**Kick-off: gait trainer for small children**

Our therapy teams run treadmill walking sessions for children with weak hips, and we build our own equipment. They need a cable-driven soft hip exosuit, with a station that steadies the pelvis and catches a fall. We'll build five a year.

**Child.** Two to five years old, up to 25 kg, hips 395 to 540 mm above the belt. Worn parts: 1.2 kg at most.

**Hips.** Help each thigh forward and never hold it back, powered or not. Thighs move freely from 18° behind vertical to 60° in front, at up to 500°/s. Give 0.5 Nm for a tenth of each stride and 3 Nm briefly. The hip structure must bear 5 Nm. In that range, gaps that close on a moving thigh part stay under 5.6 mm or over 25 mm.

**Pelvis.** 25 N in any direction, following at 0.8 m/s.

**Falls.** Catch 25 kg without power, within 100 mm and at no more than 3 g.

**Given equipment**
- A 25 kg steel support frame, which may be neither drilled nor welded. Two legs of 40 mm square tube, 688 mm between centres, to stand with their centres 130 mm over the floor. A 64 × 68 mm column. An arm with two 30 mm square prongs, 150 mm between centres, tops at 1,300 mm.
- A treadmill 540 mm wide, belt at 150 mm, with a safety-key input.
- An isolated 48 V, 50 A supply.
- A laboratory computer that sends the pelvis position by Ethernet.

**Stopping.** The therapist can stop everything from the station or from in front of the child. One welded contact must not keep the drives live.

**Room.** 1,050 mm wide, 1,100 mm long and 1,600 mm high; 70 kg in all without the treadmill. Indoor use.

**Cost.** €25,000 a system, frame included, treadmill and laboratory computer excluded.

# The design

**What the brief comes down to**

1. **Three separate load paths.** The hips need short pushes, the pelvis a steady 25 N, and a fall several hundred newtons. I keep them apart: a hip drive on each side, tethers on the belt, and a harness of its own for falls. The belt then never carries the child.

**Helping a thigh without holding it**

2. **The hip motors stay off the child.** A motor that gives 5 Nm peak weighs about 470 g. Two at the hips would add 0.94 kg to the estimated 0.9 kg of belt, cuffs and drives, well over 1.2 kg. They sit on the frame's legs, and each pulls a 1.2 mm steel rope through a 720 mm Bowden sheath.

3. **Direct drive, one to one.** A 4:1 gearbox would allow a smaller motor, but the child would feel its rotor's inertia sixteenfold. Both pulleys work at 30 mm radius. The sheath is reckoned to take a quarter of the torque and the return cord 0.1 Nm, so 5 Nm at the motor gives 5 × 0.75 − 0.1 = 3.65 Nm at the hip. The 0.5 Nm push needs 0.8 Nm at the motor. With 0.13 Nm against the cord for the rest of the stride, that is 0.28 Nm rms, within the rated 0.32 Nm.

4. **A lug that only pushes.** Fixing pulley and thigh shaft together would let a slow motor drag on the leg. Instead, a lug on the pulley meets the shaft's rear edge, and the shaft may run ahead. A 3 mm elastic cord returns the pulley. A second rope would do so too, but needs another sheath and keeps the motor in the return.

5. **Two bearings on one post.** The pulley runs on a 6804 and the shaft on a double-row 3800, which takes the cuff's tilt. An aluminium tab ties the post to the frame's top. The shaft is 3 mm aluminium, 30 mm wide: 5 Nm puts at most 15 MPa on the section through its 19 mm bearing seat. Hard stops on the drive frame end its travel.

6. **A strip that is stiff one way.** An acetal strip, 2 × 22 mm, slides in the cuff's pocket. At 5 Nm the cuff takes 5 / 0.127 = 39 N, which puts 16 MPa on the strip edgewise. Its 34 mm of bare length bends sideways for about 10° of abduction.

7. **Fingers.** The shaft leaves the cover through a 5 mm slot, too narrow for a finger. With the thigh at 60° in front or 18° behind, just over 25 mm stay open between shaft and skirt. Stops that stood out past the slot would leave only 20 mm in front and at most 8 mm behind, so both end 2 mm inside the drive frame's edge. Under them that edge runs on straight from the round rim, with no corner for the shaft to close on. At 5 Nm a stop takes 5 / 0.031 = 161 N. That is 9 MPa on its 6.2 × 3 mm of contact and about as much in bending at its root, where sintered nylon bears some 45 MPa.

**Holding a pelvis with lines**

8. **Six tethers.** Four from overhead rails can't pull down, so two more rise from the legs. For 25 N backward on the smallest child, each rear line carries about 33 N and each low one 30 N.

9. **Geared winches.** The 0.5 Nm motor alone gives 0.5 / 0.025 = 20 N on a drum of 25 mm radius, which is too little. A 4.3:1 planetary stage gives 1.95 Nm, or 78 N at the drum and an estimated 68 N past the eyelet. At 2,300°/s the line runs at 1.0 m/s. The drivers can't exceed 180 N, under the 222 N of the tension sensors.

**Catching a fall**

10. **Slip clutches, not fixed ropes.** With a fixed rope the jerk depends on the slack. Each hand winch slips at 2 × 0.3 × 14 mm × 390 N = 3.3 Nm, or 300 N on its 11 mm radius. Two ropes give 600 / 245 = 2.4 g.

**Building on a frame that may not be drilled**

11. **Clamps and slotted rails.** A welded superstructure, made to measure, would cost more at five a year and leave no adjustment. Aluminium rails of 40 mm lie across the arm. A front winch 373 mm ahead of the front cross rail, pulling 180 N, lifts the rear one, 179 mm behind it, with 180 × 373 / 179 = 375 N. So a bar under the arm draws each cross rail down. Paired riser plates grip each leg round a saddle block, with the leg's centre 130 mm up. Their inner feet clear the treadmill by 8 mm.

12. **The controller goes on the column's back.** Even laid flat beside the 910 mm rails, a cabinet 126 mm deep would leave only 14 mm of the width limit for its fixings.

**Power, leads and stopping**

13. **Two contactors in series**, held by a two-channel relay. The box's stop button, the pendant and the computer's watchdog each open both channels. Reset runs through the contactors' mirror contacts, so a welded one bars a restart. A further relay output drops the treadmill's key.

14. **Leads with spare length.** Hip leads follow the sheath; the one from the thigh's motion sensor has 350 mm coiled across the hip. Each tension-sensor lead has 880 mm in a coil for the range of hip heights.

**Making, at five systems a year**

- Drive frames, pulleys, covers, keys and line keepers: sintered nylon without tooling. Bearing seats are bored, and post and dowel holes reamed.
- Post, sleeve, spacers and ferrule: turned 303 stainless. Drums, pillars and motor pulleys: turned aluminium.
- Shaft plates, tabs, risers, joining plates and clamps: flat 6061 aluminium, cut, then drilled, bored or tapped where needed. Winch cheeks: milled.
- Motor brackets, winch guards and box: 5052 sheet, cut flat, then bent or rolled.
- Rails: extrusion sawn square.
- Belt and cuffs: cut and sewn cloth. Belt stiffeners: splinting thermoplastic (ABS in the model), formed warm.
- Bought: frame, motors, gearheads, drivers, sensors, bearings, hand winches, harness and buckles.

**Assembly and service**

1. Build winches, hip drives and hip actuators on the bench. Knot each tether's line in its drum before the line keeper goes on, and lay each hip rope in its pulley from behind before the pulley goes on the post. Sew belt and cuffs.
2. Clamp the risers on the legs. Slide all nuts into the upper rails, then fit cross rails, spreader, clamp bars and side rails.
3. Bolt four winches to the rails and clamp two on the legs. Add actuators, hand winches and controller.
4. Lay the rest of the ropes, and the leads, before guards, covers and lid go on.
5. Put on harness and belt. Slide each drive on its dovetail key, whose unequal flanks fit one hip only, and lock it with one screw. Wrap the cuffs and clip on the tethers.
6. Set the slip clutches with a spring balance. Take up sheath slack, zero the sensors, and try both stop buttons and the reset.

**Check against the brief**

- Two to five years: missed with one set. Belt, cuffs and strips suit a two-year-old; the belt lets out 60 mm and a cuff 25 mm. Larger children need a larger set, whose girths and strip length have still to be worked out; the model has only the small one. Sheaths and leads already reach.
- Worn mass: about 0.9 kg by estimate, or 1.1 kg with the fall harness; too close to 1.2 kg to call, so to be weighed.
- Thigh range: met, 20° behind vertical to 100° in front, if the drives lean no more than 12°.
- Never held back: met forward by the one-way lug. On the way back, with the power off, the cord must draw the lug away against the friction of sheath and motor; to be tested.
- 0.5 Nm and 3 Nm: met on paper (0.28 Nm rms, 3.65 Nm peak). Sheath loss is to be tested.
- 500°/s: drive rated 600°/s; to be tested.
- 5 Nm structure: shaft met (15 of some 275 MPa), strip met in stress (16 of some 65 MPa), its sideways buckling yet to be calculated; printed step block, pulley, drive frame and key to be tested.
- Finger gaps: met only as drawn, 25.2 mm to the skirt at 60° in front and 25.6 mm at 18° behind, with both stops inside the 5 mm slot. One degree less of belt lean leaves 24.9 mm in front, so the skirt's ends must be cut back. At the end of flexion the skirt's gap is down to 6 mm, so past 70° from vertical the motor only keeps the rope taut.
- 25 N on the pelvis: met in force, under 45 N in any line, of 68 N. The lines don't control its moment: a full backward pull leaves an estimated 4.8 Nm of pitch, or 1.4 Nm with the low winches slid back to the hip axis. Their best place for pulls both ways is still to be found.
- 0.8 m/s: met, 1.0 m/s.
- Fall: 2.4 g without power, met if the clutch is set for each child. Distance not shown: 50 mm of slack plus about 35 mm of slip leaves 15 mm for stretch of harness and ropes. Slack must come down to 30 mm, or 51 mm in all; to be tested.
- Frame untouched: met.
- Treadmill key and Ethernet: met. Supply: open. One hip's 44 A peak and six winches at 2.3 A make 58 A in the motors, against 50 A; the draw at the supply must be worked out, and the hip drivers limited to suit.
- Stops: met, two buttons and two contactors.
- Room: met, about 910 × 943 × 1,400 mm, or 1,080 mm long with the treadmill.
- Total mass: 57 kg by estimate, about 61 kg with clamps and fall harness. Met.
- Indoor use: met; the vented box needs no sealing there.
- €25,000: not costed; frame, motors and drivers must be priced before release. Sawn rails, flat clamps and untooled nylon serve it.

design.py (build123d, millimetres) builds the pieces and their assembly, and ends with product, the parts list, where each made piece names the folder of its shop programs. Its other words: bodies: what moves as one, the first standing still; joins: how the copies of a body hold; joints: a tree, each at 0 in the pose drawn; stops: copies that meet at the end of a range; couples: gears, screws, belts and cables; followers: pushed along until they touch; cables: drawn only; order: each copy with the way it comes from, and how far; show: about six seconds of the product at work; beside: lies by the product; yearly: how many are made in a year; spec: the ratings, loads, sizes and flows of such a product; drives: what moves each axis; tools: tool points with their payload. Part 1 of 5:

FILE: design.py
"""Toddler gait trainer: a cable-driven hip exosuit, six pelvic tethers and their frame. The child faces -y; its left is +x."""
import functools
import math

from build123d import *


# Stance
DECK_Z = 150  # treadmill belt over the floor
HIP_Z = 545
LEAN = 10  # the drives lean back on the belt
FLEXION, EXTENSION = 90, 30  # hard stops, from the drive's own plumb line
LEFT, RIGHT = 1, -1
HANDS = (LEFT, RIGHT)
SWING = {LEFT: 10, RIGHT: -28}  # thigh shafts, forward in their drives
KNEE_BEND, TOE_DOWN, FOOT_TURN = {LEFT: 33, RIGHT: 22}, {LEFT: 0, RIGHT: 4}, -20  # of the mannequin
SWAY = 15  # of the pelvis, to each side

# Standard parts: head across, head high, key
CAP_HEAD = {2.5: (4.5, 2.5, 2), 3: (5.5, 3, 2.5), 4: (7, 4, 3), 5: (8.5, 5, 4), 6: (10, 6, 5)}  # ISO 4762
BUTTON_HEAD = {2: (4, 1.6, 1.3), 3: (5.7, 1.65, 2), 4: (7.6, 2.2, 2.5), 5: (9.5, 2.75, 3), 6: (10.5, 3.3, 4), 8: (14, 4.4, 5)}  # ISO 7380; M2 is ISO 7045
SUNK_HEAD = {2.5: (5.6, 1.55, 1.5), 3: (6.72, 1.86, 2), 4: (8.96, 2.48, 2.5), 5: (11.2, 3.1, 3)}  # ISO 10642
CLEARANCE = {2: 2.4, 2.5: 2.9, 3: 3.4, 4: 4.5, 5: 5.5, 6: 6.6, 8: 9}
PITCH = {2: 0.4, 2.5: 0.45, 3: 0.5, 4: 0.7, 5: 0.8, 6: 1, 8: 1.25}
INSERT_L = {2: 3, 2.5: 4, 3: 4, 4: 6}  # heat-set inserts, in a hole 1 mm over the thread
HIP_BEARING = (10, 12.9, 16.3, 19, 7)  # 3800, whose two rows take the thigh shaft's tilt: bore, inner ring, bore of the outer ring, outside, width
HIP_BORE, _, HIP_LIP, HIP_SEAT, HIP_BEARING_W = HIP_BEARING
PULLEY_BEARING = (20, 23.8, 28.4, 32, 7)  # 6804: it bears 13 Nm of tilt, where rope and lug give 2.1 Nm and 340 N at the peak
PULLEY_BORE, _, PULLEY_LIP, PULLEY_SEAT, PULLEY_BEARING_W = PULLEY_BEARING
SEAT_TIGHT, GLUE_GAP = 0.015, 0.1  # of a bearing seat in aluminium, and in nylon

# Hip drive: x to the rear, y up, z outward from its back, about the pivot
ROPE_R, ROPE_D, ROPE_Z = 30, 1.2, 8
FRAME_R, FLOOR_T, RIM_Z, POCKET_R = 36, 4, 16, 31.6  # the gap round the pulley is half the rope, which cannot leave its groove
FRAME_TOP, FRAME_SHOULDER_X, FRAME_REAR, EAR_TOP = 47, -15, 45.5, 34
STOP_TOP, STOP_BAR_T = 22, 6
STOP_REACH = (23, 34)  # of both stops, along the shaft's edge: they end 2 mm inside the frame's edge, so that shaft and stop meet in the slot, out of a finger's reach
PULLEY_R, PULLEY_Z, GROOVE_W = 31, (4.5, 13), 2.4
PULLEY_SEAT_Z = 5  # underside of the pulley's bearing
RELIEF, FLOOR_BOSS_R, PULLEY_HUB_R = 0.5, 14, 18  # floor and pulley face are recessed outside these radii, so that the pulley runs 1 mm clear of floor and tab
PEG_D, PEG_R, PEG_ANGLE, PEG_TOP, PEG_PLAY = 6, 23, 255, 7, 0.3  # the pulley's return stop: a peg on the floor, in a groove of its back
LUG_R, LUG_FROM, LUG_TOP = 29, 10.5, 21
NIPPLE_D, NIPPLE_L, NIPPLE_R, NIPPLE_ANGLE = 5, 5, 22, 190  # barrel stop swaged on the rope
POST_HEAD_D, POST_HEAD_T, POST_COLLAR, POST_PLAY, POST_SCREW, POST_THREAD_L = 18, 1.5, 13, 0.02, 4, 10
SPACER_BORE, SPACER_D, PULLEY_SPACER_D, SPACER_L, SLEEVE_FLANGE_D = 10.1, 12.5, 24, 1.5, 26
END_WASHER_D, END_WASHER_T, END_WASHER_SPIGOT_D, END_WASHER_SPIGOT, STACK_GAP = 13, 1.2, 9.9, 1.5, 0.6  # the gap over the post is more than the stack's tolerance of 0.4
TAB_W, TAB_T, TAB_TOP, TAB_Z = 20, 3, 40, PULLEY_SEAT_Z + PULLEY_BEARING_W + SPACER_L
CLAMP_W, CLAMP_H, CLAMP_L, CLAMP_Y, CLAMP_PITCH = 8.5, 7, 20, 29, 12
# The cord is soft round elastic that stretches by 160 %. Between its knots it is 50 long when slack, 62 at full extension (2.5 N) and 98 at full flexion (6 N)
CORD_D, CORD_SEAT_Z, CORD_BEND_R = 3, TAB_Z + TAB_T, 3
CORD_POST, CORD_PAD, CORD_PAD_D = (-29.5, 28), (24, 2), 10  # cord screws on the frame and on the pulley
CORD_SCREW = (7, 4, 9, 4)  # M4 shoulder screw: shoulder across and long, head across and high
CORD_HOLE, CORD_POST_TURN, CORD_PAD_TURN = 3.3, 180, -75  # the cord passes through the shoulder, to its knot at this angle
CORD_Z, KNOT_D, FLAT_KNOT = CORD_SEAT_Z + CORD_SCREW[1] / 2, 6.5, (4, 9, 4)  # the cover presses the front knot flat
SHAFT_W, SHAFT_T, SHAFT_L, SHAFT_Z, SHAFT_CORNER = 30, 3, 68, 17, 9
SHAFT_WINDOW, SHAFT_WINDOW_Y = (11.5, 19, 3), -26.5
SHAFT_HOLES_Y, SHAFT_HOLE_GRID = -51.5, (19, 21)
SHAFT_SEAT_Z = TAB_Z + TAB_T + SPACER_L  # underside of the shaft's bearing
HUB_D, HUB_W, HUB_TOP, HUB_BOSS_D, HUB_BOSS_TOP, HUB_PITCH, HUB_SCREW_Z = 31, 22, 28, 12.5, 31, 24, 27.5
MAGNET_D, MAGNET_T = 8, 3  # magnetised across its diameter, 1 mm under the chip
BLOCK_FRONT, BLOCK_R, BLOCK_ROUND = 25, 16, 9  # sheath block, square about the rope
CELL_D, CELL_T, CELL_HOLE, CELL_X = 25, 7, 3.2, 31.5  # through-hole load cell
BLOCK_SCREW_X, BLOCK_SCREW_PITCH = 28.2, 13
SHEATH_D, LEAD_D, BOARD_LEAD_D = 5, 2.2, 3
FERRULE_D, FERRULE_COLLAR, FERRULE_FLANGE, FERRULE_L, FERRULE_SOCKET = 8, (11, 1.5), (15, 3), 10.5, 7
FERRULE_PLAY = 0.5  # the ferrule floats, so that the load cell takes all of its thrust
COVER_WALL, COVER_Z, COVER_R, COVER_TOP, COVER_REAR, SKIRT_Z = 2, 42, 39.5, 50, 48, 21  # the shaft's slot is 5 wide, under the 5.6 of a child's finger probe
LEDGE_T, LEDGE_PLAY = 3, 0.4  # roof of that slot at the rear, and its play round the extension stop
COVER_SCREWS, COVER_POST_D = ((16, 42.5), (38, 7)), 8
COVER_DOWELS, DOWEL_D, DOWEL_L, COVER_FOOT_D = ((-31, 18), (31, -17.8)), 2, 8, 6  # the cover stands dowelled on both stops, with the chip midway between them
COVER_WINDOW, COVER_WINDOW_Y = (9, 38), 13
BOARD_SIZE, BOARD_Y, BOARD_T, BOARD_Z, BOARD_GRID = (28, 44), 7, 1.6, 34, (19, 21)
KEY_T, KEY_Y, KEY_GRID = 7, (-16, 28), (11, 32)  # dovetail between belt and drive
KEY_FRONT, KEY_REAR = (11, 14), (9, 16)  # its flanks at root and face: they differ, so that a drive goes on its own hip only
KEY_PLAY, KEY_RAIL, KEY_RAIL_T = 0.25, 5, 6
STEP_SIZE, STEP_T = (26, 28), 13  # block that steps the shaft in toward the thigh
STRIP_ROOT_Y, STEP_RELIEF = -56, 6  # below this the block stands clear of the strip
STRIP_T, STRIP_W, STRIP_L = 2, 22, 155  # stiff in flexion; 34 mm lie bare and bend sideways, and 10 degrees of abduction slide it 9 mm into the cuff's pocket
LEAD_Z = 31  # the leads leave the cover here

# Belt, cuffs and strips are of the size for a two-year-old, closed to their smallest girth. The sheaths reach a five-year-old, whose hips are 145 mm higher
# Waist belt: heights over the hip axis; its line runs through the middle of the cloth
BELT_T, BELT_HALF, BELT_FRONT, BELT_BACK, BELT_FRONT_R, BELT_BACK_R = 3, 77, -100, 46, 55, 36
BELT_HEM, BELT_TOP, BELT_TOP_BACK = 49, 149, 138
FLAP_HEM, FLAP_TOP, FLAP_TURN, FLAP_CORNER = 33, 134, 52, 18
UNDER_TURN, UNDER_TOP = 50, 128  # the end under the flap goes on round the right front, past the anchors
DROP_W, DROP_END, DROP_CORNER, DROP_FLARE = 60, -24, 24, 36
STIFFENER_T, STIFFENER_COVER_T, STIFFENER_TOP, STIFFENER_HEAD, STIFFENER_BELLY = 3, 1, 123, (-36, 21), (-56, 36)
STITCH_HOLE, STITCH_HOLE_PITCH, ANCHOR_STITCHES = 2.5, 14, (8, 10)  # in the stiffeners, round the edge and under the low anchor
PATCH_T, PATCH_L, PATCH_W, PATCH_Z = 1.5, 124, 38, 86
FRONT_ANCHOR_X, BACK_ANCHOR_X, ANCHOR_Z, SIDE_ANCHOR_Y, SIDE_ANCHOR_Z = 22, 40, PATCH_Z + 4, -44, 98
PIPING_D = 3  # round the flap of a cuff
STITCH_D, STITCH_PITCH, STITCH_W, STITCH_INSET = 0.7, 3, 2.4, 5  # zigzag along the edges
HOOK_T, HOOK_BELT_H, HOOK_CUFF_H, HOOK_INSET = 1, 72, 90, 3  # hook-and-loop tapes over the whole overlap: the belt lets out 60 mm, a cuff 25
WEB_W, WEB_T, WEB_FOOT, TACK_INSET = 14, 1, 21, 2  # both ends of a tab lie on the belt over 1.5 widths, under one box stitch
BUCKLE_W, BUCKLE_T, BUCKLE_SOCKET, BUCKLE_PLUG, BUCKLE_BAR, BUCKLE_SLOT = 20.5, 7, 22.5, 12.5, 4, 2.8  # side-release buckle for 15 mm webbing; 180 N put 41 MPa on a bar
RING_D, RING_WIRE = 26, 3
STROP_EYE, STROP_SLEEVE = 9, (3, 8)  # the tether's eye round the ring, and its swaged sleeve: across and long
DRIVE_X = BELT_HALF + BELT_T / 2 + STIFFENER_T + STIFFENER_COVER_T + KEY_T

# Thigh cuffs: heights about their middle
THIGH_X, THIGH_L, SHANK_L, ANKLE_H = 46, 172, 188, 48
CUFF_T, CUFF_H, CUFF_DROP, CUFF_HALF, CUFF_SIDE_R, CUFF_INNER_R, CUFF_LAP = 2, 104, 115, 43, 25, 32, 14
CUFF_SIDE = DRIVE_X + SHAFT_Z - STEP_T - STRIP_T - THIGH_X - CUFF_T / 2  # from the thigh's middle to the cloth under the strip
CUFF_INNER = 39
CUFF_FLAP_TURN, CUFF_FLAP_CORNER = 62, 16
POCKET_T, POCKET_HEM, POCKET_H, POCKET_DROP = 1, 4, 74, 12
SCOOP_W, SCOOP_DEEP, SCOOP_FLARE, SCOOP_R = 34, 18, 10, 6  # the cuff's top edge is cut down behind the strip
CUFF_LOOPS, CUFF_LOOP = (-6, 16), (6, 4, 2)  # two cord loops on the flap's top edge: from its middle; wide, high and thick
IMU, IMU_POCKET_H, IMU_POCKET_Z, IMU_PROUD = (32, 38, 8), 38, 5, 4.5

# Support frame, as sold: everything is clamped to it, and it is neither drilled nor welded
TUBE, LEG_X, LEG_Z, LEG_Y, TUBE_WALL = 40, 344, 130, (-272, 528), 2
ARCH_Y, ARCH_TUBE, ARCH_TOP, ARCH_R, TIE_X = (358, 458), 32, 395, 115, 215
TUBE_EDGE, ARCH_BLEND = 3, 8  # edges of the tubes, and the welds at the arches' feet
COLUMN, COLUMN_Y, COLUMN_TOP, COLUMN_FOOT = (64, 68), 408, 1400, (128, 132, 10)
COLUMN_HOLES_Z = (700, 796, 1376)
YOKE_Z, PRONG, PRONG_X, PRONG_Y = 1300, 30, 75, (-90, 280)  # top of the arm
CARRIAGE_Z = YOKE_Z - 400

# Rails, 40 x 40 with slot 8, and risers
RAIL, SLOT_W, SLOT_LIP, SLOT_ROOM, SLOT_DEEP, RAIL_CORE, RAIL_CORNER = 40, 8, 4.5, 20, 12.2, 6.8, (15, 5)
CROSS_L, CROSS_Y, SIDE_L, SIDE_X, SIDE_Y, FOOT_L = 910, (55, 234), 815, 331, 35, 160
SPREADER_PLAY = 1  # of its sawn ends, between the painted prongs
SPREADER_L = 2 * PRONG_X - PRONG - SPREADER_PLAY  # between the prongs, under the front cross rail, which it centres
YOKE_CLAMP, YOKE_CLAMP_X, YOKE_CLAMP_NOTCH = (212, 24, 12), 96, (124, 11)  # a bar under the yoke draws each cross rail down on it
CLAMP_PLATE_T, CLAMP_EDGE, CLAMP_GAP = 10, 9, 0.4  # of the tapped plates behind leg and column; the gap lets a clamp squeeze
ANGLE_LEG, ANGLE_T, ANGLE_L = 40, 5, 40
PLATE_T, PLATE_PITCH, JOINING_X, CROSS_PLATE, CROSS_PLATE_PITCH = 5, 20, 35, 100, 64
STRAP_W, STRAP_T, RAIL_STRAPS_Y, LEG_STRAPS_Y, ARCH_STRAP_X, ARCH_STRAP_Z = 10, 1, (-160, -30, 145), (50, 160), 180, 255  # cable straps
RISER_T, RISER_W, RISER_TOP_W, RISER_KNEE, RISER_BOTTOM, RISER_PITCH = 6, 150, 76, 75, 5, 38
RISER_Y = (LEG_Y[0] + RISER_TOP_W / 2, LEG_Y[1] - RISER_TOP_W / 2)
SADDLE, SADDLE_THREAD_L = (60, 30), 13  # the leg lies on this block, and two riser plates are drawn together on the leg

# Pelvic winch: z along the drum toward the motor, y toward its rail
WINCH_DROP, WINCH_Y, LOW_WINCH_Y = 75, (-318, 388), -102
CHEEK_R, CHEEK_T, CHEEK_PAD_T, CHEEK_PAD_Y, CHEEK_PITCH = 36.5, 8, 10, 42, 40
FORK, FORK_LEAD, CHEEK_TOP = RAIL + 0.4, 0.6, WINCH_DROP + RAIL / 2 - 1  # the cheeks stand clear of the rail's width, and end short of its far face
PILLAR_D, PILLAR_X, PILLAR_SPIGOT, PILLAR_THREAD_L = 12, 26, (8, 6), 14  # two pillars in reamed holes line up the cheeks, and bear on rail or leg
LEG_CLAMP_T, LEG_CLAMP_X, LEG_CLAMP_THREAD_L = 6, 30, 12  # a plate under the leg holds a low winch wherever it is set
GUARD_T, GUARD_SCREW_Y, EYELET = 1.5, 36, (5, 10, 14)  # eyelet: bore, body, flange
DRUM_R, DRUM_PITCH, DRUM_TURNS, DRUM_GROOVE, DRUM_HUB, DRUM_BORE_Z = 25, 1.75, 10, (0.5, 0.8), (13, 19), 1  # one layer, in a groove of that floor and depth
DRUM_HALF, DRUM_CENTRE_HOLE = DRUM_TURNS * DRUM_PITCH / 2, 7
KEEPER_R, KEEPER_WALL, KEEPER_W, KEEPER_ARM, KEEPER_WINDOW = 26, 2.5, 22, 5, (40, 16)  # the gap round the drum is less than the line, which cannot leave its groove
DRUM_SCREW_Z, DRUM_WOUND, DRUM_POCKET, DRUM_ANCHOR_D, TETHER_KNOT_D = 14, 3, (19, 6), 2, 4  # three turns lie on the drum, and end in a knot in its pocket
DRUM_BEARING, DRUM_FLOAT = (12, 15.8, 20.4, 24, 6), (0.03, 0.5)  # 6901; its outer ring finds its own place in the cheek, with that play across and along, and is bonded there
GEAR_D, GEAR_L, GEAR_PILOT, GEAR_CIRCLE, GEAR_SHAFT, GEAR_SHAFT_L, GEAR_RATIO = 52, 49, (32, 3), 40, 12, 25, 13 / 3
GEAR_FLANGE, GEAR_CARRIER, GEAR_SUN = (68, 3), (40, 26), (11.5, 12)
WINCH_MOTOR_D, WINCH_STATOR_L, WINCH_ROTOR_L, WINCH_MOTOR_SHAFT, WINCH_MOTOR_PILOT = 90, 10, 22, 8, (22, 2.5)
SUN_TIGHT, SUN_FLAT = 0.02, 0.5  # the sun is pressed on the motor's flatted shaft, with the rotor's hub on the anvil to spare the bearings: the fit alone holds 10 Nm, of 1.04 at the peak
MOTOR_PLUG_H, PLUG_PITCH, PLUG_DEEP = 11, 4.2, 10  # over the motor's rim; the cable leaves it outward, away from the bell
SIGNAL_PITCH, ENCODER_WAYS = 2, 10  # a winch motor's second socket, on the back of the same lug
TENSION_SENSOR, SENSOR_FROM_RING = (19, 17, 7), 190
COIL_R, SENSOR_COIL, HIP_COIL = 7, (20, 170), (8, 50)  # coiled stretches of the leads that follow belt and thigh: radius; turns, and length as they hang

# Passive winches and their guide pulleys, under the cross rails: z away from the rail
PASSIVE_X, PASSIVE_DROP, PASSIVE_R, PASSIVE_W, PASSIVE_SCREWS = 160, 38, 11, 32, ((36, 0), (-74, 0))
PASSIVE_SHAFT, PASSIVE_FLANGE, PASSIVE_CHEEK, LOAD_BRAKE_L, HAND_WHEEL = 10, 36, 3, 16, (44, 17)
# The drum is loose on its shaft, between two friction discs. Four disc springs press them with up to 390 N: 2 x 0.3 x 14 mm x 390 N = 3.3 Nm, or 300 N in the rope
CLUTCH_COLLAR_T, FRICTION_DISC, CLUTCH_PLATE_T, CLUTCH_SPRINGS, CLUTCH_NUT = 3, (20, 1.5), 2, (20, 0.8, 4, 4.6), (17, 5)  # springs: across, thick, number, and length as set
GUIDE_DROP, GUIDE_R, GUIDE_W, GUIDE_SCREWS = 28, 17, 10, ((19, 0), (-19, 0))
FALL_ROPE_D, FALL_ROPE_TURNS, FALL_ROPE_FREE, HOOK = 2, 13, 34, (50, 24, 5)  # the turns on a drum bring the harness down to the smallest child, and 400 mm further

# Fall harness, as sold for the support frame. A child wears it under belt and cuffs; for trials on the mannequin it is hoisted out of the way
FALL_BAND, FALL_BAND_T, FALL_WEB, FALL_WEB_T = (210, 80, 50), 3, 25, 1.5  # chest band, as it hangs: wide, deep and high
FALL_WEB_X, SHOULDER_LEAN, LEG_LOOP_DROP = 50, 15, 160
FALL_RING, FALL_BUCKLE = (36, 4, 27), (46, 32, 8)  # ring: across, wire and straight bar

# Hip actuator, clamped on a leg of the frame
ACTUATOR_Y, ACTUATOR_RISE, ACTUATOR_CLAMP = 280, 65, (40, 48)
BRACKET_T, BRACKET_BEND, BRACKET_W, BRACKET_EAR, BRACKET_EAR_H = 4, 5, 80, 27, 24
HIP_MOTOR_D, HIP_STATOR_L, HIP_ROTOR_L, HIP_MOTOR_PILOT, HIP_MOTOR_CIRCLE, HIP_MOTOR_SHAFT, HIP_MOTOR_SHAFT_L = 68, 13, 25, 22, 34, 8, 22
PHASE_SOCKET, PHASE_PITCH, PHASE_PIN, PHASE_X = 23, 7, 3.5, -11  # three round contacts for 60 A and 4 mm2
HIP_SIGNAL_WAYS, HIP_SIGNAL_X = 14, 13  # beside them: fourteen contacts for the Hall sensors, the encoder and the thermistor
SHEAVE_Z, SHEAVE_T, SHEAVE_HUB, SHEAVE_POCKET = 15, 7, (11, 2), (19, 8.2)
SCREW_NIPPLE, SHEAVE_SCREW_TURNS = (8, 9), (0, -90)  # one set screw on the flat, one on the round
HOOD_R, HOOD_SLIT, HOOD_H, HOOD_WALL, HOOD_LUG, HOOD_LUG_T = 32.1, 2.4, 21, 2, (26, -30), 4  # guard over the pulley, half a rope from its flanges: inside sizes
ADJUSTER_L, ADJUSTER_HEAD, ADJUSTER_OUT = 18, (10, 12), 12

# Controller box, on the back of the column: x across, y up, z to the rear
BOX_W, BOX_H, BOX_D, BOX_T, LID_T, BOX_Z, BOX_LIP = 300, 340, 124, 3, 2, 660, 17
DRIVER, DRIVER_PITCH, DRIVER_Y, DRIVER_HOLES = (24, 100, 66), 29, -30, 112
BRIDGE_BOARD, BRIDGE_AT, BRIDGE_GRID, BRIDGE_PITCH, STANDOFF_L = (150, 64), (0, 119), (140, 54), 16, 10
STANDOFF_D, FUSE_BLOCK, FUSE_BLOCK_AT = 4.2, (76, 40, 32), (98, 60)
COMPUTER, COMPUTER_AT, CONTACTOR, CONTACTORS_AT, UNIT_EAR, UNIT_EAR_T = (90, 36, 60), (-88, 60), (50, 36, 50), ((10, 60), (113, 106)), 6, 2.5
SAFETY_RELAY, SAFETY_RELAY_AT, PRECHARGE, PRECHARGE_AT = (45, 56, 64), (-114, 114), (28, 14, 14), (90, -112)
ENTRY_WAYS, ENTRY_PITCH, ENTRY_Z = 10, 16, 96
ENTRY = (ENTRY_WAYS * ENTRY_PITCH + 28, 26, 13)
STOP_AT, INLET_AT, INLET_CUPS = (118, 96), (124, 40), (6, 6, 22)  # the socket's solder cups: across, from its middle, and their end
RESET_AT, RESET_BUTTON = (-118, 96), (22, 25, 17, 37)  # thread, head and button across, and depth behind the panel
DATA_AT, DATA_SOCKET = (-124, 40), (16, 20, 10, 13)  # M12 D-coded Ethernet socket, IEC 61076-2-101: thread and flange across, and lengths before and behind its seat
PENDANT, PENDANT_AT = (68, 68, 53), (420, -400)  # second stop button, on a cable, for the therapist in front
BOX_SCREWS_X, BOX_SCREWS_Y = 36, (-130, 87)  # they pass beside the column
CABLE_D, HIP_CABLE_D, HARNESS_D, POWER_D = 7, 10, 4, 5


# Places
UP = (Align.CENTER, Align.CENTER, Align.MIN)
DOWN = (Align.CENTER, Align.CENTER, Align.MAX)
FLIP = Rot(180, 0, 0)


def sin(degrees):
    return math.sin(math.radians(degrees))


def cos(degrees):
    return math.cos(math.radians(degrees))


def polar(radius, degrees):
    return radius * cos(degrees), radius * sin(degrees)


def grid(dx, dy, x=0, y=0):
    return [(x + i * dx / 2, y + j * dy / 2) for j in (-1, 1) for i in (-1, 1)]


def span(x0, x1, y0, y1, radius=0, mode=Mode.ADD):
    """Adds a rectangle between these sides to the open sketch."""
    corners = Face.make_rect(abs(x1 - x0), abs(y1 - y0)).translate(((x0 + x1) / 2, (y0 + y1) / 2, 0))
    add(corners.fillet_2d(radius, corners.vertices()) if radius else corners, mode=mode)


def block(x0, x1, y0, y1, z0, z1, mode=Mode.ADD):
    """Adds a box between these faces to the open part."""
    add(Solid.make_box(abs(x1 - x0), abs(y1 - y0), abs(z1 - z0), Plane((min(x0, x1), min(y0, y1), min(z0, z1)))), mode=mode)


def rod(d, start, way, length, mode=Mode.ADD):
    """Adds a cylinder from start along way to the open part."""
    add(Solid.make_cylinder(d / 2, length, Plane(start, z_dir=way)), mode=mode)


def bore(d, start, way, length):
    rod(d, start, way, length, Mode.SUBTRACT)


def turned(profile, axis=Axis.Z, mode=Mode.ADD):
    """Adds the solid of a profile of (radius, height) to the open part."""
    across = Vector(1, 0, 0) if abs(axis.direction.X) < 0.5 else Vector(0, 1, 0)
    add(Solid.revolve(Face(Wire.make_polygon([axis.position + across * r + axis.direction * h for r, h in profile])), 360, axis), mode=mode)


def rounded(corners):
    """A face through corners (x, y) or (x, y, radius)."""
    face = Face(Wire.make_polygon([c[:2] for c in corners]))
    for x, y, radius in (c for c in corners if len(c) > 2):
        face = face.fillet_2d(radius, [face.vertices().sort_by_distance((x, y, 0))[0]])
    return face if face.normal_at().Z > 0 else -face


def mirrored(part):
    with BuildPart() as other:
        add(part.mirror(Plane.YZ))
    return other.part


# Cloth and sheet follow a course in plan: a start, then straight lengths and (radius, angle) curves, to the left if positive
def advance(at, radius, length):
    return at * Pos(0, radius) * Rot(0, 0, math.degrees(length / radius)) * Pos(0, -radius) if radius else at * Pos(length, 0)


def reaches(course):
    """Each straight and curve of a course: where it begins and ends along the course, its start and its signed radius."""
    at, s, found = course[0], 0, []
    for step in course[1:]:
        radius, length = (math.copysign(*step), step[0] * math.radians(abs(step[1]))) if isinstance(step, tuple) else (0, step)
        found.append((s, s + length, at, radius))
        at, s = advance(at, radius, length), s + length
    return found


def along(course, k, part=0):
    """The length of the course up to that part of its reach k."""
    s0, s1, _, _ = reaches(course)[k]
    return s0 + part * (s1 - s0)


def on(course, s, height=0, out=0):
    """A place on the course: x along it, y up, z out to its right."""
    s0, _, at, radius = next(r for r in reaches(course) if s <= r[1] + 1e-6)
    return advance(at, radius, s - s0) * Pos(0, -out, height) * Rot(90, 0, 0)


def over(course, out):
    """The course of a layer that lies so far to the right."""
    return [course[0] * Pos(0, -out), *((step[0] + math.copysign(1, step[1]) * out, step[1]) if isinstance(step, tuple) else step for step in course[1:])]


def fanned(wire, middle, radius, reach):
    """An outline on a curve, carried along the curve's rays on to a plane at reach x radius from its centre."""
    spot = lambda p: Vector(reach * radius * math.tan((p.X - middle) / radius), radius * (1 - reach), p.Y)
    edges = []
    for edge in wire.order_edges():
        a, b = edge @ 0, edge @ 1
        square = edge.geom_type == GeomType.LINE and min(abs(a.X - b.X), abs(a.Y - b.Y)) < 1e-6
        edges.append(Edge.make_line(spot(a), spot(b)) if square else Edge.make_spline([spot(edge @ (k / 8)) for k in range(9)], parameters=list(range(9))))
    return Wire(edges)


def wrapped(pattern, course, thickness):
    """A flat pattern (x along the course, y up) laid along the course."""
    box, solids = pattern.bounding_box(), []
    for s0, s1, at, radius in reaches(course):
        if min(s1, box.max.X) - max(s0, box.min.X) < 1e-4:
            continue
        middle, high = (s0 + s1) / 2, box.size.Y + 2
        faces = (pattern & Face.make_rect(s1 - s0, high).translate((middle, box.center().Y, 0))).faces()
        if radius:
            section = Face.make_rect(thickness, high, Plane.YZ).translate((0, 0, box.center().Y))
            wall = Solid.revolve(section, 160, Axis((0, radius, 0), (0, 0, radius))).moved(advance(Location(), radius, -abs(radius) * math.radians(80)))
            fans = [Solid.make_loft([fanned(face.outer_wire(), middle, radius, reach) for reach in (0.2, 1.1 + thickness / abs(radius))], ruled=True) for face in faces]
            solids += [(wall & fan).solid().moved(advance(at, radius, middle - s0)) for fan in fans]
        else:
            solids += [Solid.extrude(face, (0, 0, thickness)).moved(at * Pos(-s0, thickness / 2) * Rot(90, 0, 0)) for face in faces]
    return solids[0].fuse(*solids[1:], tol=1e-4) if solids[1:] else solids[0]


def strip(course, width):
    """The pattern of a plain band over the whole course."""
    return rounded([(0, -width / 2), (along(course, -1, 1), -width / 2), (along(course, -1, 1), width / 2), (0, width / 2)])


# Standard parts
@functools.cache
def make_screw(head, d, length):
    across, high, key = {"cap": CAP_HEAD, "button": BUTTON_HEAD, "sunk": SUNK_HEAD}[head][d]
    top, tip = 0 if head == "sunk" else high, 0.12 * d
    shape = {"cap": [(d / 2, 0), (across / 2, 0), (across / 2, 0.9 * high), (0.45 * across, high)],
             "button": [(d / 2, 0), (across / 2, 0), (across / 2, 0.15 * high), (0.43 * across, 0.55 * high), (0.27 * across, high)],
             "sunk": [(d / 2, -high), (across / 2, 0)]}[head]
    with BuildPart() as screw:
        turned([(0, -length), (d / 2 - tip, -length), (d / 2, tip - length), *shape, (0, top)])
        with BuildSketch(Plane.XY.offset(top)):
            RegularPolygon(key / 2, 6, major_radius=False)
        extrude(amount=-0.55 * high, mode=Mode.SUBTRACT)
    return screw.part


def make_cross_screw(d, length):
    """Countersunk, with a cross recess."""
    across, high, _ = SUNK_HEAD[d]
    with BuildPart() as screw:
        turned([(0, -length), (0.38 * d, -length), (d / 2, 0.12 * d - length), (d / 2, -high), (across / 2, 0), (0, 0)])
        for plane in (Plane.XZ, Plane.YZ):
            with BuildSketch(plane):
                Polygon((-0.6 * d, 0), (-0.2 * d, -high), (0.2 * d, -high), (0.6 * d, 0), align=None)
            extrude(amount=0.12 * d, both=True, mode=Mode.SUBTRACT)
    return screw.part


@functools.cache
def make_sleeve(inside, outside, z0, z1):
    with BuildPart() as sleeve:
        turned([(inside / 2, z0), (outside / 2, z0), (outside / 2, z1), (inside / 2, z1)])
    return sleeve.part


def make_insert(d):
    return make_sleeve(d, d + 1, -INSERT_L[d], 0)


def insert_hole(d, start, way, screw_depth):
    """The hole for a heat-set insert, and the room for the screw's tip behind it."""
    bore(d + 1, start, way, INSERT_L[d] + 1)
    bore(CLEARANCE[d], start, way, screw_depth + 1)


def make_inner_ring(bearing):
    inside, outside, width = bearing[0] / 2, bearing[1] / 2, bearing[4]
    with BuildPart() as ring:
        turned([(inside, 0.25), (inside + 0.25, 0), (outside, 0), (outside, width), (inside + 0.25, width), (inside, width - 0.25)])
    return ring.part


def make_outer_ring(bearing):
    """With its balls and shields, which stand back from the faces."""
    _, inner, lip, outside, width = bearing
    with BuildPart() as ring:
        turned([(inner / 2 + 0.05, 0.3), (lip / 2, 0.3), (lip / 2, 0), (outside / 2, 0), (outside / 2, width), (lip / 2, width), (lip / 2, width - 0.3),
                (inner / 2 + 0.05, width - 0.3)])
    return ring.part


@functools.cache
def make_nut(d, across, high):
    with BuildPart() as nut:
        with BuildSketch():
            RegularPolygon(across / 2, 6, major_radius=False)
            Circle(d / 2, mode=Mode.SUBTRACT)
        extrude(amount=high)
    return nut.part


@functools.cache
def make_set_screw(d, length):
    with BuildPart() as screw:
        turned([(0, -length), (0.38 * d, -length), (d / 2, 0.12 * d - length), (d / 2, 0), (0, 0)])
        with BuildSketch():
            RegularPolygon(d / 4, 6, major_radius=False)
        extrude(amount=-d / 2, mode=Mode.SUBTRACT)
    return screw.part


def each(places, piece):
    return [at * piece for at in places]


# Hip drive
CLAMP_SCREWS = [(0, CLAMP_Y - CLAMP_PITCH / 2), (0, CLAMP_Y + CLAMP_PITCH / 2)]
BLOCK_SCREWS = [(BLOCK_SCREW_X, ROPE_R, ROPE_Z + side * BLOCK_SCREW_PITCH / 2) for side in HANDS]
HUB_SCREWS = [(0, side * HUB_PITCH / 2) for side in HANDS]
SHAFT_HOLES = [*grid(*SHAFT_HOLE_GRID, y=SHAFT_HOLES_Y), (0, SHAFT_HOLES_Y)]
STEP_HOLES, STRIP_HOLES = SHAFT_HOLES[:2], SHAFT_HOLES[2:]
BOARD_SCREWS = grid(*BOARD_GRID)
KEY_SCREWS = grid(*KEY_GRID, y=sum(KEY_Y) / 2)
KEY_LOCK = (0, KEY_Y[1] + KEY_RAIL, -KEY_T / 2)
FERRULE_X = CELL_X + CELL_T
STACK_TOP = SHAFT_SEAT_Z + HIP_BEARING_W
POST_TOP = STACK_TOP - END_WASHER_SPIGOT - STACK_GAP
CAP_SCREW_SEAT, COVER_SCREW_SEAT = 8, 5  # plastic under the heads
DOWEL_HOLE_L = DOWEL_L / 2 + 1.5


def cell_room():
    """Cuts the way of the rope, and the seats of load cell and ferrule."""
    collar, neck, collar_end = (FERRULE_COLLAR[0] + FERRULE_PLAY) / 2 + 0.1, (FERRULE_D + FERRULE_PLAY) / 2 + 0.1, FERRULE_X + FERRULE_COLLAR[1] + FERRULE_PLAY
    turned([(0, 0), (1.5, 0), (1.5, CELL_X), (CELL_D / 2 + 0.3, CELL_X), (CELL_D / 2 + 0.3, FERRULE_X + 0.2), (collar, FERRULE_X + 0.2), (collar, collar_end),
            (neck, collar_end), (neck, FRAME_REAR), (0, FRAME_REAR)],
           Axis((0, ROPE_R, ROPE_Z), (1, 0, 0)), Mode.SUBTRACT)
    bore(LEAD_D + 1.8, (CELL_X + CELL_T / 2, ROPE_R, ROPE_Z), (0, 0, 1), BLOCK_R)


def dovetail(play):
    return [(-KEY_FRONT[0] - play, -KEY_T), (KEY_REAR[0] + play, -KEY_T), (KEY_REAR[1] + play, 0), (-KEY_FRONT[1] - play, 0)]


def shaft_edge(out, *reach):
    """Points so far behind the shaft's middle line at full extension."""
    return [(out * cos(EXTENSION) + s * sin(EXTENSION), out * sin(EXTENSION) - s * cos(EXTENSION)) for s in reach]


EXTENSION_STOP = [*shaft_edge(SHAFT_W / 2, *STOP_REACH), *shaft_edge(SHAFT_W / 2 + STOP_BAR_T, *reversed(STOP_REACH))]


@functools.cache
def make_drive_frame_left():
    with BuildPart() as frame:
        with BuildSketch():
            Circle(FRAME_R)
            span(FRAME_SHOULDER_X, BLOCK_FRONT - 0.3, 0, FRAME_TOP, 1)
            span(0, FRAME_REAR, 0, ROPE_R, 1)
            # under both stops the edge runs on straight from the rim, with no corner for the shaft to close on
            add(rounded([(-FRAME_R, 0), (0, 0), (0, EAR_TOP), (-FRAME_R, EAR_TOP, 1)]))
            Polygon(*shaft_edge(0, 0, FRAME_R), *shaft_edge(SHAFT_W / 2 + STOP_BAR_T, FRAME_R, 0), align=None)
        extrude(amount=RIM_Z)
        with BuildSketch():  # the stops for flexion and extension
            span(-STOP_REACH[1], -STOP_REACH[0], SHAFT_W / 2, SHAFT_W / 2 + STOP_BAR_T)
            Polygon(*EXTENSION_STOP, align=None)
        extrude(amount=STOP_TOP)
        block(-FRAME_R, CORD_POST[0] + 8, SHAFT_W / 2 + STOP_BAR_T, EAR_TOP, RIM_Z, CORD_SEAT_Z)
        block(BLOCK_FRONT, FRAME_REAR, ROPE_R - BLOCK_R, ROPE_R, ROPE_Z - BLOCK_R, ROPE_Z + BLOCK_R)  # lower half of the sheath block
        block(BLOCK_FRONT - 5, BLOCK_FRONT - 0.3, ROPE_R - 6, ROPE_R + 7, RIM_Z, STOP_TOP)  # buttress of the block
        block(-KEY_FRONT[1] - KEY_RAIL, KEY_REAR[1] + KEY_RAIL, KEY_Y[0], KEY_Y[1] + KEY_RAIL, -KEY_RAIL_T, 0)
        with BuildSketch(Plane.XZ.offset(-KEY_Y[1])):
            Polygon(*dovetail(KEY_PLAY), align=None)
        extrude(amount=KEY_Y[1] - KEY_Y[0], mode=Mode.SUBTRACT)
        block(-KEY_RAIL, KEY_RAIL, KEY_Y[1], KEY_Y[1] + KEY_RAIL, -KEY_T + 0.3, 0)
        bore(CLEARANCE[3], KEY_LOCK, (0, -1, 0), KEY_RAIL)
        turned([(0, FLOOR_T), (FLOOR_BOSS_R, FLOOR_T), (FLOOR_BOSS_R, FLOOR_T - RELIEF), (POCKET_R, FLOOR_T - RELIEF), (POCKET_R, COVER_Z), (0, COVER_Z)],
               mode=Mode.SUBTRACT)
        rod(PEG_D, (*polar(PEG_R, PEG_ANGLE), PEG_TOP), (0, 0, -1), PEG_TOP - FLOOR_T + RELIEF)
        block(-TAB_W / 2 - 0.2, TAB_W / 2 + 0.2, 0, TAB_TOP + 0.3, TAB_Z, RIM_Z, Mode.SUBTRACT)
        turned([(0, 0), (POST_COLLAR / 2 + 0.3, 0), (POST_COLLAR / 2 + 0.3, POST_HEAD_T + 0.2), (POST_COLLAR / 2, POST_HEAD_T + 0.5),
                (POST_COLLAR / 2, FLOOR_T), (0, FLOOR_T)], mode=Mode.SUBTRACT)
        bore(POST_HEAD_D + 0.4, (0, 0, 0), (0, 0, 1), POST_HEAD_T + 0.2)
        cell_room()
        insert_hole(3, (*CLAMP_SCREWS[1], TAB_Z), (0, 0, -1), 4)
        insert_hole(4, (*CORD_POST, CORD_SEAT_Z), (0, 0, -1), 6)
        for at in BLOCK_SCREWS:
            insert_hole(2.5, at, (0, -1, 0), 4)
        for x, y in COVER_SCREWS:
            bore(CLEARANCE[3], (x, y, 0), (0, 0, 1), RIM_Z)
            bore(CAP_HEAD[3][0] + 0.7, (x, y, 0), (0, 0, 1), RIM_Z - COVER_SCREW_SEAT)
        for at in COVER_DOWELS:
            bore(DOWEL_D, (*at, STOP_TOP), (0, 0, -1), DOWEL_HOLE_L)
    return frame.part


def make_drive_frame_right():
    return mirrored(make_drive_frame_left())


@functools.cache
def make_block_cap_left():
    with BuildPart() as cap:
        with BuildSketch(Plane.YZ.offset(BLOCK_FRONT)):
            add(rounded([(ROPE_R, ROPE_Z - BLOCK_R), (ROPE_R + BLOCK_R, ROPE_Z - BLOCK_R, BLOCK_ROUND), (ROPE_R + BLOCK_R, ROPE_Z + BLOCK_R, BLOCK_ROUND),
                    (ROPE_R, ROPE_Z + BLOCK_R)]))
        extrude(amount=FRAME_REAR - BLOCK_FRONT)
        with BuildSketch():
            add(rounded([(BLOCK_FRONT, ROPE_R), (FRAME_REAR, ROPE_R), (FRAME_REAR, ROPE_R + BLOCK_R + 0.2, 4), (BLOCK_FRONT, ROPE_R + BLOCK_R + 0.2)]))
        extrude(amount=COVER_Z, both=True, mode=Mode.INTERSECT)
        cell_room()
        for x, y, z in BLOCK_SCREWS:
            bore(CLEARANCE[2.5], (x, y, z), (0, 1, 0), BLOCK_R)
            with BuildSketch(Plane((x - 2, y + CAP_SCREW_SEAT, z), (1, 0, 0), (0, 1, 0))):
                SlotCenterToCenter(4, CAP_HEAD[2.5][0] + 0.5)
            extrude(amount=BLOCK_R, mode=Mode.SUBTRACT)
    return cap.part


def make_block_cap_right():
    return mirrored(make_block_cap_left())


@functools.cache
def make_hip_pulley_left():
    low, hub = PULLEY_Z
    face, groove = hub - RELIEF, PEG_D + 2 * PEG_PLAY
    root, seat = ROPE_R - ROPE_D / 2, (PULLEY_SEAT + GLUE_GAP) / 2
    with BuildPart() as pulley:
        turned([(seat + 0.4, low), (PULLEY_R, low), (PULLEY_R, ROPE_Z - GROOVE_W / 2 - 0.5), (root, ROPE_Z - GROOVE_W / 2), (root, ROPE_Z + GROOVE_W / 2),
                (PULLEY_R, ROPE_Z + GROOVE_W / 2 + 0.5),
                (PULLEY_R, face), (PULLEY_HUB_R, face), (PULLEY_HUB_R, hub), (PULLEY_LIP / 2 + 0.25, hub), (PULLEY_LIP / 2 + 0.25, PULLEY_SEAT_Z + PULLEY_BEARING_W),
                (seat, PULLEY_SEAT_Z + PULLEY_BEARING_W), (seat, low + 0.4)])
        with BuildSketch(Plane.XY.offset(face)):  # the lug that pushes the shaft's rear edge
            span(SHAFT_W / 2, LUG_R, -LUG_R, -LUG_FROM)
            Circle(LUG_R, mode=Mode.INTERSECT)
        extrude(amount=LUG_TOP - face)
        with BuildSketch(Plane.XY.offset(face)):
            span(CORD_PAD[0] - CORD_PAD_D / 2, PULLEY_R, CORD_PAD[1] - CORD_PAD_D / 2 - 1, CORD_PAD[1] + CORD_PAD_D / 2 + 1, 2)
            Circle(PULLEY_R - 0.5, mode=Mode.INTERSECT)
        extrude(amount=CORD_SEAT_Z - face)
        insert_hole(4, (*CORD_PAD, CORD_SEAT_Z), (0, 0, -1), 6)
        with BuildSketch(Plane.XY.offset(low)):  # the peg ends the return at full extension; in flexion the shaft meets its own stop first
            with BuildLine():
                CenterArc((0, 0), PEG_R, PEG_ANGLE - EXTENSION + math.degrees(PEG_PLAY / PEG_R), EXTENSION + FLEXION + 2)
                offset(amount=groove / 2, side=Side.BOTH)
            make_face()
        extrude(amount=PEG_TOP + RELIEF - low, dir=(0, 0, 1), mode=Mode.SUBTRACT)
        bore(NIPPLE_D + 0.3, (*polar(NIPPLE_R, NIPPLE_ANGLE), low), (0, 0, 1), ROPE_Z + NIPPLE_L / 2 - low)
        with BuildSketch(Plane.XY.offset(low).rotated((0, 0, NIPPLE_ANGLE))):  # the rope is laid in from the back, and bends round into the groove
            add(rounded([(NIPPLE_R, -1), (root - 5, -1), (root - 1.5, -3), (root - 0.5, -7), (PULLEY_R + 1, -7), (PULLEY_R + 1, 1), (NIPPLE_R, 1)]))
        extrude(amount=ROPE_Z + GROOVE_W / 2 - low, mode=Mode.SUBTRACT)
        with BuildSketch(Plane.XY.offset(face).rotated((0, 0, NIPPLE_ANGLE))):  # to push the stop out again
            with Locations((NIPPLE_R, 0)):
                SlotOverall(3.5, 1.5)
        extrude(amount=ROPE_Z - face, mode=Mode.SUBTRACT)
    return pulley.part


def make_hip_pulley_right():
    return mirrored(make_hip_pulley_left())


def post_profile():
    journal, collar = (HIP_BORE - POST_PLAY) / 2, (POST_COLLAR - POST_PLAY) / 2
    return [(0, 0.2), (POST_HEAD_D / 2, 0.2), (POST_HEAD_D / 2, POST_HEAD_T + 0.2), (collar, POST_HEAD_T + 0.2), (collar, FLOOR_T), (journal, FLOOR_T),
            (journal, POST_TOP - 0.4), (journal - 0.4, POST_TOP), (0, POST_TOP)]


def make_post():
    with BuildPart() as post:
        turned(post_profile())
        bore(POST_SCREW, (0, 0, POST_TOP), (0, 0, -1), POST_THREAD_L)
        bore(POST_SCREW - PITCH[POST_SCREW], (0, 0, POST_TOP), (0, 0, -1), POST_THREAD_L + 2)
    return post.part


def post_sleeve_profile():
    inside, journal, top = HIP_BORE / 2, (PULLEY_BORE - POST_PLAY / 2) / 2, PULLEY_SEAT_Z + PULLEY_BEARING_W - STACK_GAP / 2
    return [(inside, FLOOR_T), (SLEEVE_FLANGE_D / 2, FLOOR_T), (SLEEVE_FLANGE_D / 2, PULLEY_SEAT_Z), (journal, PULLEY_SEAT_Z), (journal, top - 0.4),
            (journal - 0.4, top), (inside, top)]


def make_post_sleeve():
    """The journal of the pulley's bearing. It seats on the post's collar and shuts in the frame's floor, so that the post's screw clamps only metal."""
    with BuildPart() as sleeve:
        turned(post_sleeve_profile())
    return sleeve.part


def make_pulley_spacer():
    return make_sleeve(SPACER_BORE, PULLEY_SPACER_D, 0, SPACER_L)


def make_end_washer():
    """Origin: the face that bears on the inner ring, in whose bore its spigot stands."""
    spigot = END_WASHER_SPIGOT_D / 2
    with BuildPart() as washer:
        turned([(0, -END_WASHER_SPIGOT), (spigot, -END_WASHER_SPIGOT), (spigot, 0), (END_WASHER_D / 2, 0), (END_WASHER_D / 2, END_WASHER_T), (0, END_WASHER_T)])
        sunk_hole(POST_SCREW, (0, 0, END_WASHER_T), (0, 0, -1), END_WASHER_T + END_WASHER_SPIGOT)
    return washer.part


def make_dowel():
    with BuildPart() as dowel:
        Cylinder(DOWEL_D / 2, DOWEL_L, align=UP)
        chamfer(dowel.edges().filter_by(GeomType.CIRCLE), 0.1 * DOWEL_D)
    return dowel.part


def make_spacer():
    return make_sleeve(SPACER_BORE, SPACER_D, 0, SPACER_L)


def tab_outline():
    with BuildSketch() as outline:
        Circle(TAB_W / 2)
        add(rounded([(-TAB_W / 2, 0), (TAB_W / 2, 0), (TAB_W / 2, TAB_TOP, 1), (-TAB_W / 2, TAB_TOP, 1)]))
    return outline.sketch


def make_tab():
    with BuildPart() as tab:
        extrude(tab_outline(), TAB_T)
        for d, at in ((SPACER_BORE, (0, 0)), (3, CLAMP_SCREWS[0]), (CLEARANCE[3], CLAMP_SCREWS[1])):
            bore(d, (*at, 0), (0, 0, 1), TAB_T)
    return tab.part


def make_cord_clamp():
    """The cord slides between its two rounded legs, and stretches over its whole length."""
    half, gap, end = CLAMP_W / 2, CORD_D / 2 + 0.4, CLAMP_L / 2
    with BuildPart() as clamp:
        with BuildSketch():
            for side in HANDS:
                add(rounded([(-half, side * gap, CORD_BEND_R), (half, side * gap, CORD_BEND_R), (half, side * end, 1), (-half, side * end, 1)]))
        extrude(amount=CORD_D + 1)
        with BuildSketch(Plane.XY.offset(CORD_D + 1)):
            RectangleRounded(CLAMP_W, CLAMP_L, 1)
        extrude(amount=CLAMP_H - CORD_D - 1)
        for side in HANDS:
            bore(CLEARANCE[3], (0, side * CLAMP_PITCH / 2, 0), (0, 0, 1), CLAMP_H)
    return clamp.part


def make_cord_screw():
    shoulder, long, head, high = CORD_SCREW
    with BuildPart() as screw:
        turned([(0, -6), (1.6, -6), (2, -5.6), (2, 0), (shoulder / 2, 0), (shoulder / 2, long), (head / 2, long), (head / 2, long + high - 0.5),
                (head / 2 - 0.5, long + high), (0, long + high)])
        bore(CORD_HOLE, (-head, 0, long / 2), (1, 0, 0), 2 * head)
        with BuildSketch(Plane.XY.offset(long + high)):
            RegularPolygon(1.5, 6, major_radius=False)
        extrude(amount=-high / 2, mode=Mode.SUBTRACT)
    return screw.part


def make_knot():
    with BuildPart() as knot:
        turned([(0, -CORD_D / 2), (KNOT_D / 2, -CORD_D / 2), (KNOT_D / 2, CORD_D + 1), (0, CORD_D + 1)])
        fillet(knot.edges().filter_by(GeomType.CIRCLE), CORD_D / 2 + 0.5)
    return knot.part


def make_flat_knot():
    with BuildPart() as knot:
        Box(*FLAT_KNOT)
        fillet(knot.edges(), CORD_D / 2)
    return knot.part


def make_tether_knot():
    with BuildPart() as knot:
        Cylinder(TETHER_KNOT_D / 2, TETHER_KNOT_D, align=UP)
        fillet(knot.edges().filter_by(GeomType.CIRCLE), ROPE_D)
    return knot.part


def make_disc(d, high):
    with BuildPart() as disc:
        Cylinder(d / 2, high, align=UP)
    return disc.part


def shaft_outline():
    with BuildSketch() as outline:
        Circle(SHAFT_W / 2)
        add(rounded([(SHAFT_W / 2, 0), (-SHAFT_W / 2, 0), (-SHAFT_W / 2, -SHAFT_L, SHAFT_CORNER), (SHAFT_W / 2, -SHAFT_L, SHAFT_CORNER)]))
        with Locations((0, SHAFT_WINDOW_Y)):
            RectangleRounded(*SHAFT_WINDOW, mode=Mode.SUBTRACT)
    return outline.sketch

def make_shaft_plate():
    with BuildPart() as plate:
        extrude(shaft_outline(), SHAFT_T)
        bore(HIP_LIP + 0.5, (0, 0, 0), (0, 0, 1), SHAFT_T)
        bore(HIP_SEAT - SEAT_TIGHT, (0, 0, SHAFT_SEAT_Z - SHAFT_Z), (0, 0, 1), SHAFT_T)
        for d, holes in ((2.5, HUB_SCREWS), (3, SHAFT_HOLES)):
            for at in holes:
                bore(d, (*at, 0), (0, 0, 1), SHAFT_T)
    return plate.part


def sunk_hole(d, at, way, depth):
    across, high, _ = SUNK_HEAD[d]
    turned([(0, -1), (across / 2, -1), (across / 2, 0), (CLEARANCE[d] / 2, (across - CLEARANCE[d]) / 2), (CLEARANCE[d] / 2, depth), (0, depth)], Axis(at, way),
            Mode.SUBTRACT)


def make_hub_cap():
    base, roof = SHAFT_Z + SHAFT_T, STACK_TOP + END_WASHER_T + 0.5
    with BuildPart() as cap:
        with BuildSketch(Plane.XY.offset(base)):
            Circle(HUB_D / 2)
            Rectangle(HUB_W, 2 * HUB_D, mode=Mode.INTERSECT)
        extrude(amount=HUB_TOP - base)
        fillet(cap.edges().group_by(Axis.Z)[-1], 0.6)
        rod(HUB_BOSS_D, (0, 0, HUB_TOP), (0, 0, 1), HUB_BOSS_TOP - HUB_TOP)
        turned([(0, base), (HIP_SEAT / 2 + 0.35, base), (HIP_SEAT / 2 + 0.1, base + 0.3), (HIP_SEAT / 2 + 0.1, STACK_TOP), (HIP_LIP / 2 + 0.25, STACK_TOP),
                (HIP_LIP / 2 + 0.25, STACK_TOP + 1), (END_WASHER_D / 2 + 0.5, roof), (0, roof)], mode=Mode.SUBTRACT)
        bore(MAGNET_D + 0.1, (0, 0, HUB_BOSS_TOP), (0, 0, -1), MAGNET_T)
        for at in HUB_SCREWS:
            sunk_hole(2.5, (*at, HUB_SCREW_Z), (0, 0, -1), HUB_SCREW_Z - base)
    return cap.part


def make_load_cell():
    with BuildPart() as cell:
        turned([(CELL_HOLE / 2, 0), (CELL_D / 2, 0), (CELL_D / 2, CELL_T - 0.8), (FERRULE_D / 2, CELL_T - 0.8), (FERRULE_D / 2, CELL_T), (CELL_HOLE / 2, CELL_T)])
        rod(LEAD_D + 1.3, (-CELL_D / 2 + 1, 0, CELL_T / 2), (-1, 0, 0), BLOCK_R - CELL_D / 2 + 2)  # the lead's sleeve
    return cell.part


def ferrule_profile():
    (collar, collar_t), (flange, flange_t) = FERRULE_COLLAR, FERRULE_FLANGE
    return [(1, 0), (collar / 2, 0), (collar / 2, collar_t), (FERRULE_D / 2, collar_t), (FERRULE_D / 2, FERRULE_L - flange_t),
            (flange / 2, FERRULE_L - flange_t), (flange / 2, FERRULE_L - 0.4),
            (flange / 2 - 0.4, FERRULE_L), (SHEATH_D / 2 + 0.05, FERRULE_L), (SHEATH_D / 2 + 0.05, FERRULE_L - FERRULE_SOCKET), (1, FERRULE_L - FERRULE_SOCKET)]


def make_ferrule():
    with BuildPart() as ferrule:
        turned(ferrule_profile())
    return ferrule.part


def cover_outline(inset):
    r, top, rear = COVER_R - inset, COVER_TOP - inset, COVER_REAR - inset
    with BuildSketch() as outline:
        with BuildLine():
            Polyline((-r, 0), (-r, top), (rear, top), (rear, 0))
            RadiusArc((rear, 0), (rear - r, -r), r)
            Line((rear - r, -r), (0, -r))
            RadiusArc((0, -r), (-r, 0), r)
        make_face()
        fillet(outline.vertices().group_by(Axis.Y)[-1], COVER_WALL + 1 - inset)
    return outline.sketch


@functools.cache
def make_cover_left():
    roof = COVER_Z - COVER_WALL
    with BuildPart() as cover:
        extrude(cover_outline(0), COVER_Z)
        fillet(cover.edges().group_by(Axis.Z)[-1], 1.5)
        extrude(cover_outline(COVER_WALL), roof, mode=Mode.SUBTRACT)
        with BuildSketch(Plane.XY.offset(SKIRT_Z)):  # a ledge keeps the slot narrow where the wall stands off the rim
            span(0, COVER_TOP, -COVER_TOP, 0)
            add(cover_outline(COVER_WALL / 2), mode=Mode.INTERSECT)
            Circle(FRAME_R - 1, mode=Mode.SUBTRACT)
        extrude(amount=LEDGE_T)
        with BuildSketch():  # it lies over the extension stop
            Polygon(*EXTENSION_STOP, align=None)
            offset(amount=LEDGE_PLAY)
        extrude(amount=STOP_TOP, mode=Mode.SUBTRACT)
        with BuildSketch():  # the shaft swings here
            span(-COVER_TOP, 0, -COVER_TOP, SHAFT_W / 2 + STOP_BAR_T)
            span(0, COVER_TOP, -COVER_TOP, 0)
        extrude(amount=SKIRT_Z, mode=Mode.SUBTRACT)
        for at in COVER_DOWELS:
            rod(COVER_FOOT_D, (*at, STOP_TOP), (0, 0, 1), roof - STOP_TOP)
            bore(DOWEL_D, (*at, STOP_TOP), (0, 0, 1), DOWEL_HOLE_L)
        for x, y in COVER_SCREWS:
            rod(COVER_POST_D, (x, y, RIM_Z), (0, 0, 1), roof - RIM_Z)
            insert_hole(3, (x, y, RIM_Z), (0, 0, 1), 5)
        block(COVER_SCREWS[0][0] - 1, COVER_SCREWS[0][0] + 1, COVER_SCREWS[0][1] + 3, COVER_TOP - 1, RIM_Z + 1, roof)
        block(COVER_SCREWS[1][0] + 3, COVER_REAR - 1, COVER_SCREWS[1][1] - 1, COVER_SCREWS[1][1] + 1, RIM_Z + 1, roof)
        with BuildSketch(Plane.YZ.offset(COVER_REAR)):  # notches for ferrule and leads
            with Locations((ROPE_R, 0)):
                SlotCenterToCenter(2 * ROPE_Z, FERRULE_FLANGE[0] + 1.5, rotation=90)
                SlotCenterToCenter(2 * LEAD_Z + 6, 2 * LEAD_D + 2, rotation=90)
        extrude(amount=-COVER_WALL, mode=Mode.SUBTRACT)
        with BuildSketch(Plane.XY.offset(roof)):
            with Locations((0, COVER_WINDOW_Y)):
                RectangleRounded(*COVER_WINDOW, 1)
        extrude(amount=COVER_WALL, mode=Mode.SUBTRACT)
        for x, y in BOARD_SCREWS:
            rod(6, (x, y, BOARD_Z + BOARD_T), (0, 0, 1), roof - BOARD_Z - BOARD_T)
            insert_hole(2, (x, y, BOARD_Z + BOARD_T), (0, 0, 1), 3.4)
    return cover.part


def make_cover_right():
    return mirrored(make_cover_left())


def make_board(size, middle, holes, d):
    with BuildPart() as board:
        with BuildSketch():
            with Locations(middle):
                Rectangle(*size)
            with Locations(*holes):
                Circle(d / 2, mode=Mode.SUBTRACT)
        extrude(amount=BOARD_T)
    return board.part


def make_angle_board():
    return make_board(BOARD_SIZE, (0, BOARD_Y), BOARD_SCREWS, 2.2)


@functools.cache
def make_key_left():
    with BuildPart() as key:
        with BuildSketch(Plane.XZ.offset(-KEY_Y[1])):
            Polygon(*dovetail(0), align=None)
        extrude(amount=KEY_Y[1] - KEY_Y[0])
        block(-FRAME_R, FRAME_R, KEY_Y[0], KEY_Y[1], -KEY_PLAY, 0, Mode.SUBTRACT)
        chamfer(key.edges().group_by(Axis.Y)[-1], 0.6)
        for at in KEY_SCREWS:
            insert_hole(3, (*at, -KEY_T), (0, 0, 1), 4)
        insert_hole(3, (KEY_LOCK[0], KEY_Y[1], KEY_LOCK[2]), (0, -1, 0), 5)
    return key.part


def make_key_right():
    return mirrored(make_key_left())


def make_step_block():
    with BuildPart() as step:
        with BuildSketch():
            with Locations((0, SHAFT_HOLES_Y)):
                RectangleRounded(*STEP_SIZE, 3)
            with Locations(*SHAFT_HOLES):
                Circle(CLEARANCE[3] / 2, mode=Mode.SUBTRACT)
        extrude(amount=STEP_T)
        with BuildSketch(Plane.YZ):  # the strip bends away over a round edge
            add(rounded([(STRIP_ROOT_Y + 2, -1), (STRIP_ROOT_Y + 2, 0), (STRIP_ROOT_Y, 0, 1.5), (STRIP_ROOT_Y, STEP_RELIEF, 1), (-SHAFT_L, STEP_RELIEF), (-SHAFT_L, -1)]))
        extrude(amount=STEP_SIZE[0], both=True, mode=Mode.SUBTRACT)
    return step.part


def strip_outline():
    top, neck, wide = SHAFT_HOLES_Y + STEP_SIZE[1] / 2, STRIP_ROOT_Y, STEP_SIZE[0] / 2 + 1
    side = [(wide, top, 3), (wide, neck, 3), (STRIP_W / 2, neck - 4, 3), (STRIP_W / 2, -STRIP_L, 8)]
    with BuildSketch() as outline:
        add(rounded([*side, *((-x, y, r) for x, y, r in reversed(side))]))
        with Locations(*STRIP_HOLES):
            Circle(CLEARANCE[3] / 2, mode=Mode.SUBTRACT)
    return outline.sketch


def make_strip():
    with BuildPart() as blade:
        extrude(strip_outline(), STRIP_T)
    return blade.part


def drive_at(hand):
    return Pos(hand * DRIVE_X, 0, HIP_Z) * Rot(-LEAN, 0, 0) * Rot(90, hand * 90, 0)


def swung(hand):
    return drive_at(hand) * Rot(0, 0, -hand * SWING[hand])


def sided(hand, x, y, z):
    return Pos(hand * x, y, z)


def in_drives(spots, turn=lambda hand: Location(), base=drive_at):
    """Places in the left drive, and then their mirror images in the right one."""
    return [base(hand) * sided(hand, *spot) * turn(hand) for hand in HANDS for spot in spots]


def at_height(points, z):
    return [(x, y, z) for x, y in points]


# Waist belt. Its course starts under the flap, goes round by the left, and ends one thickness further out
BELT_FLAT = 2 * (BELT_HALF - BELT_FRONT_R)
BELT_SIDE = BELT_BACK - BELT_FRONT - BELT_FRONT_R - BELT_BACK_R
UNDER_R, FLAP_R = BELT_FRONT_R - BELT_T - HOOK_T, BELT_FRONT_R + BELT_T + HOOK_T
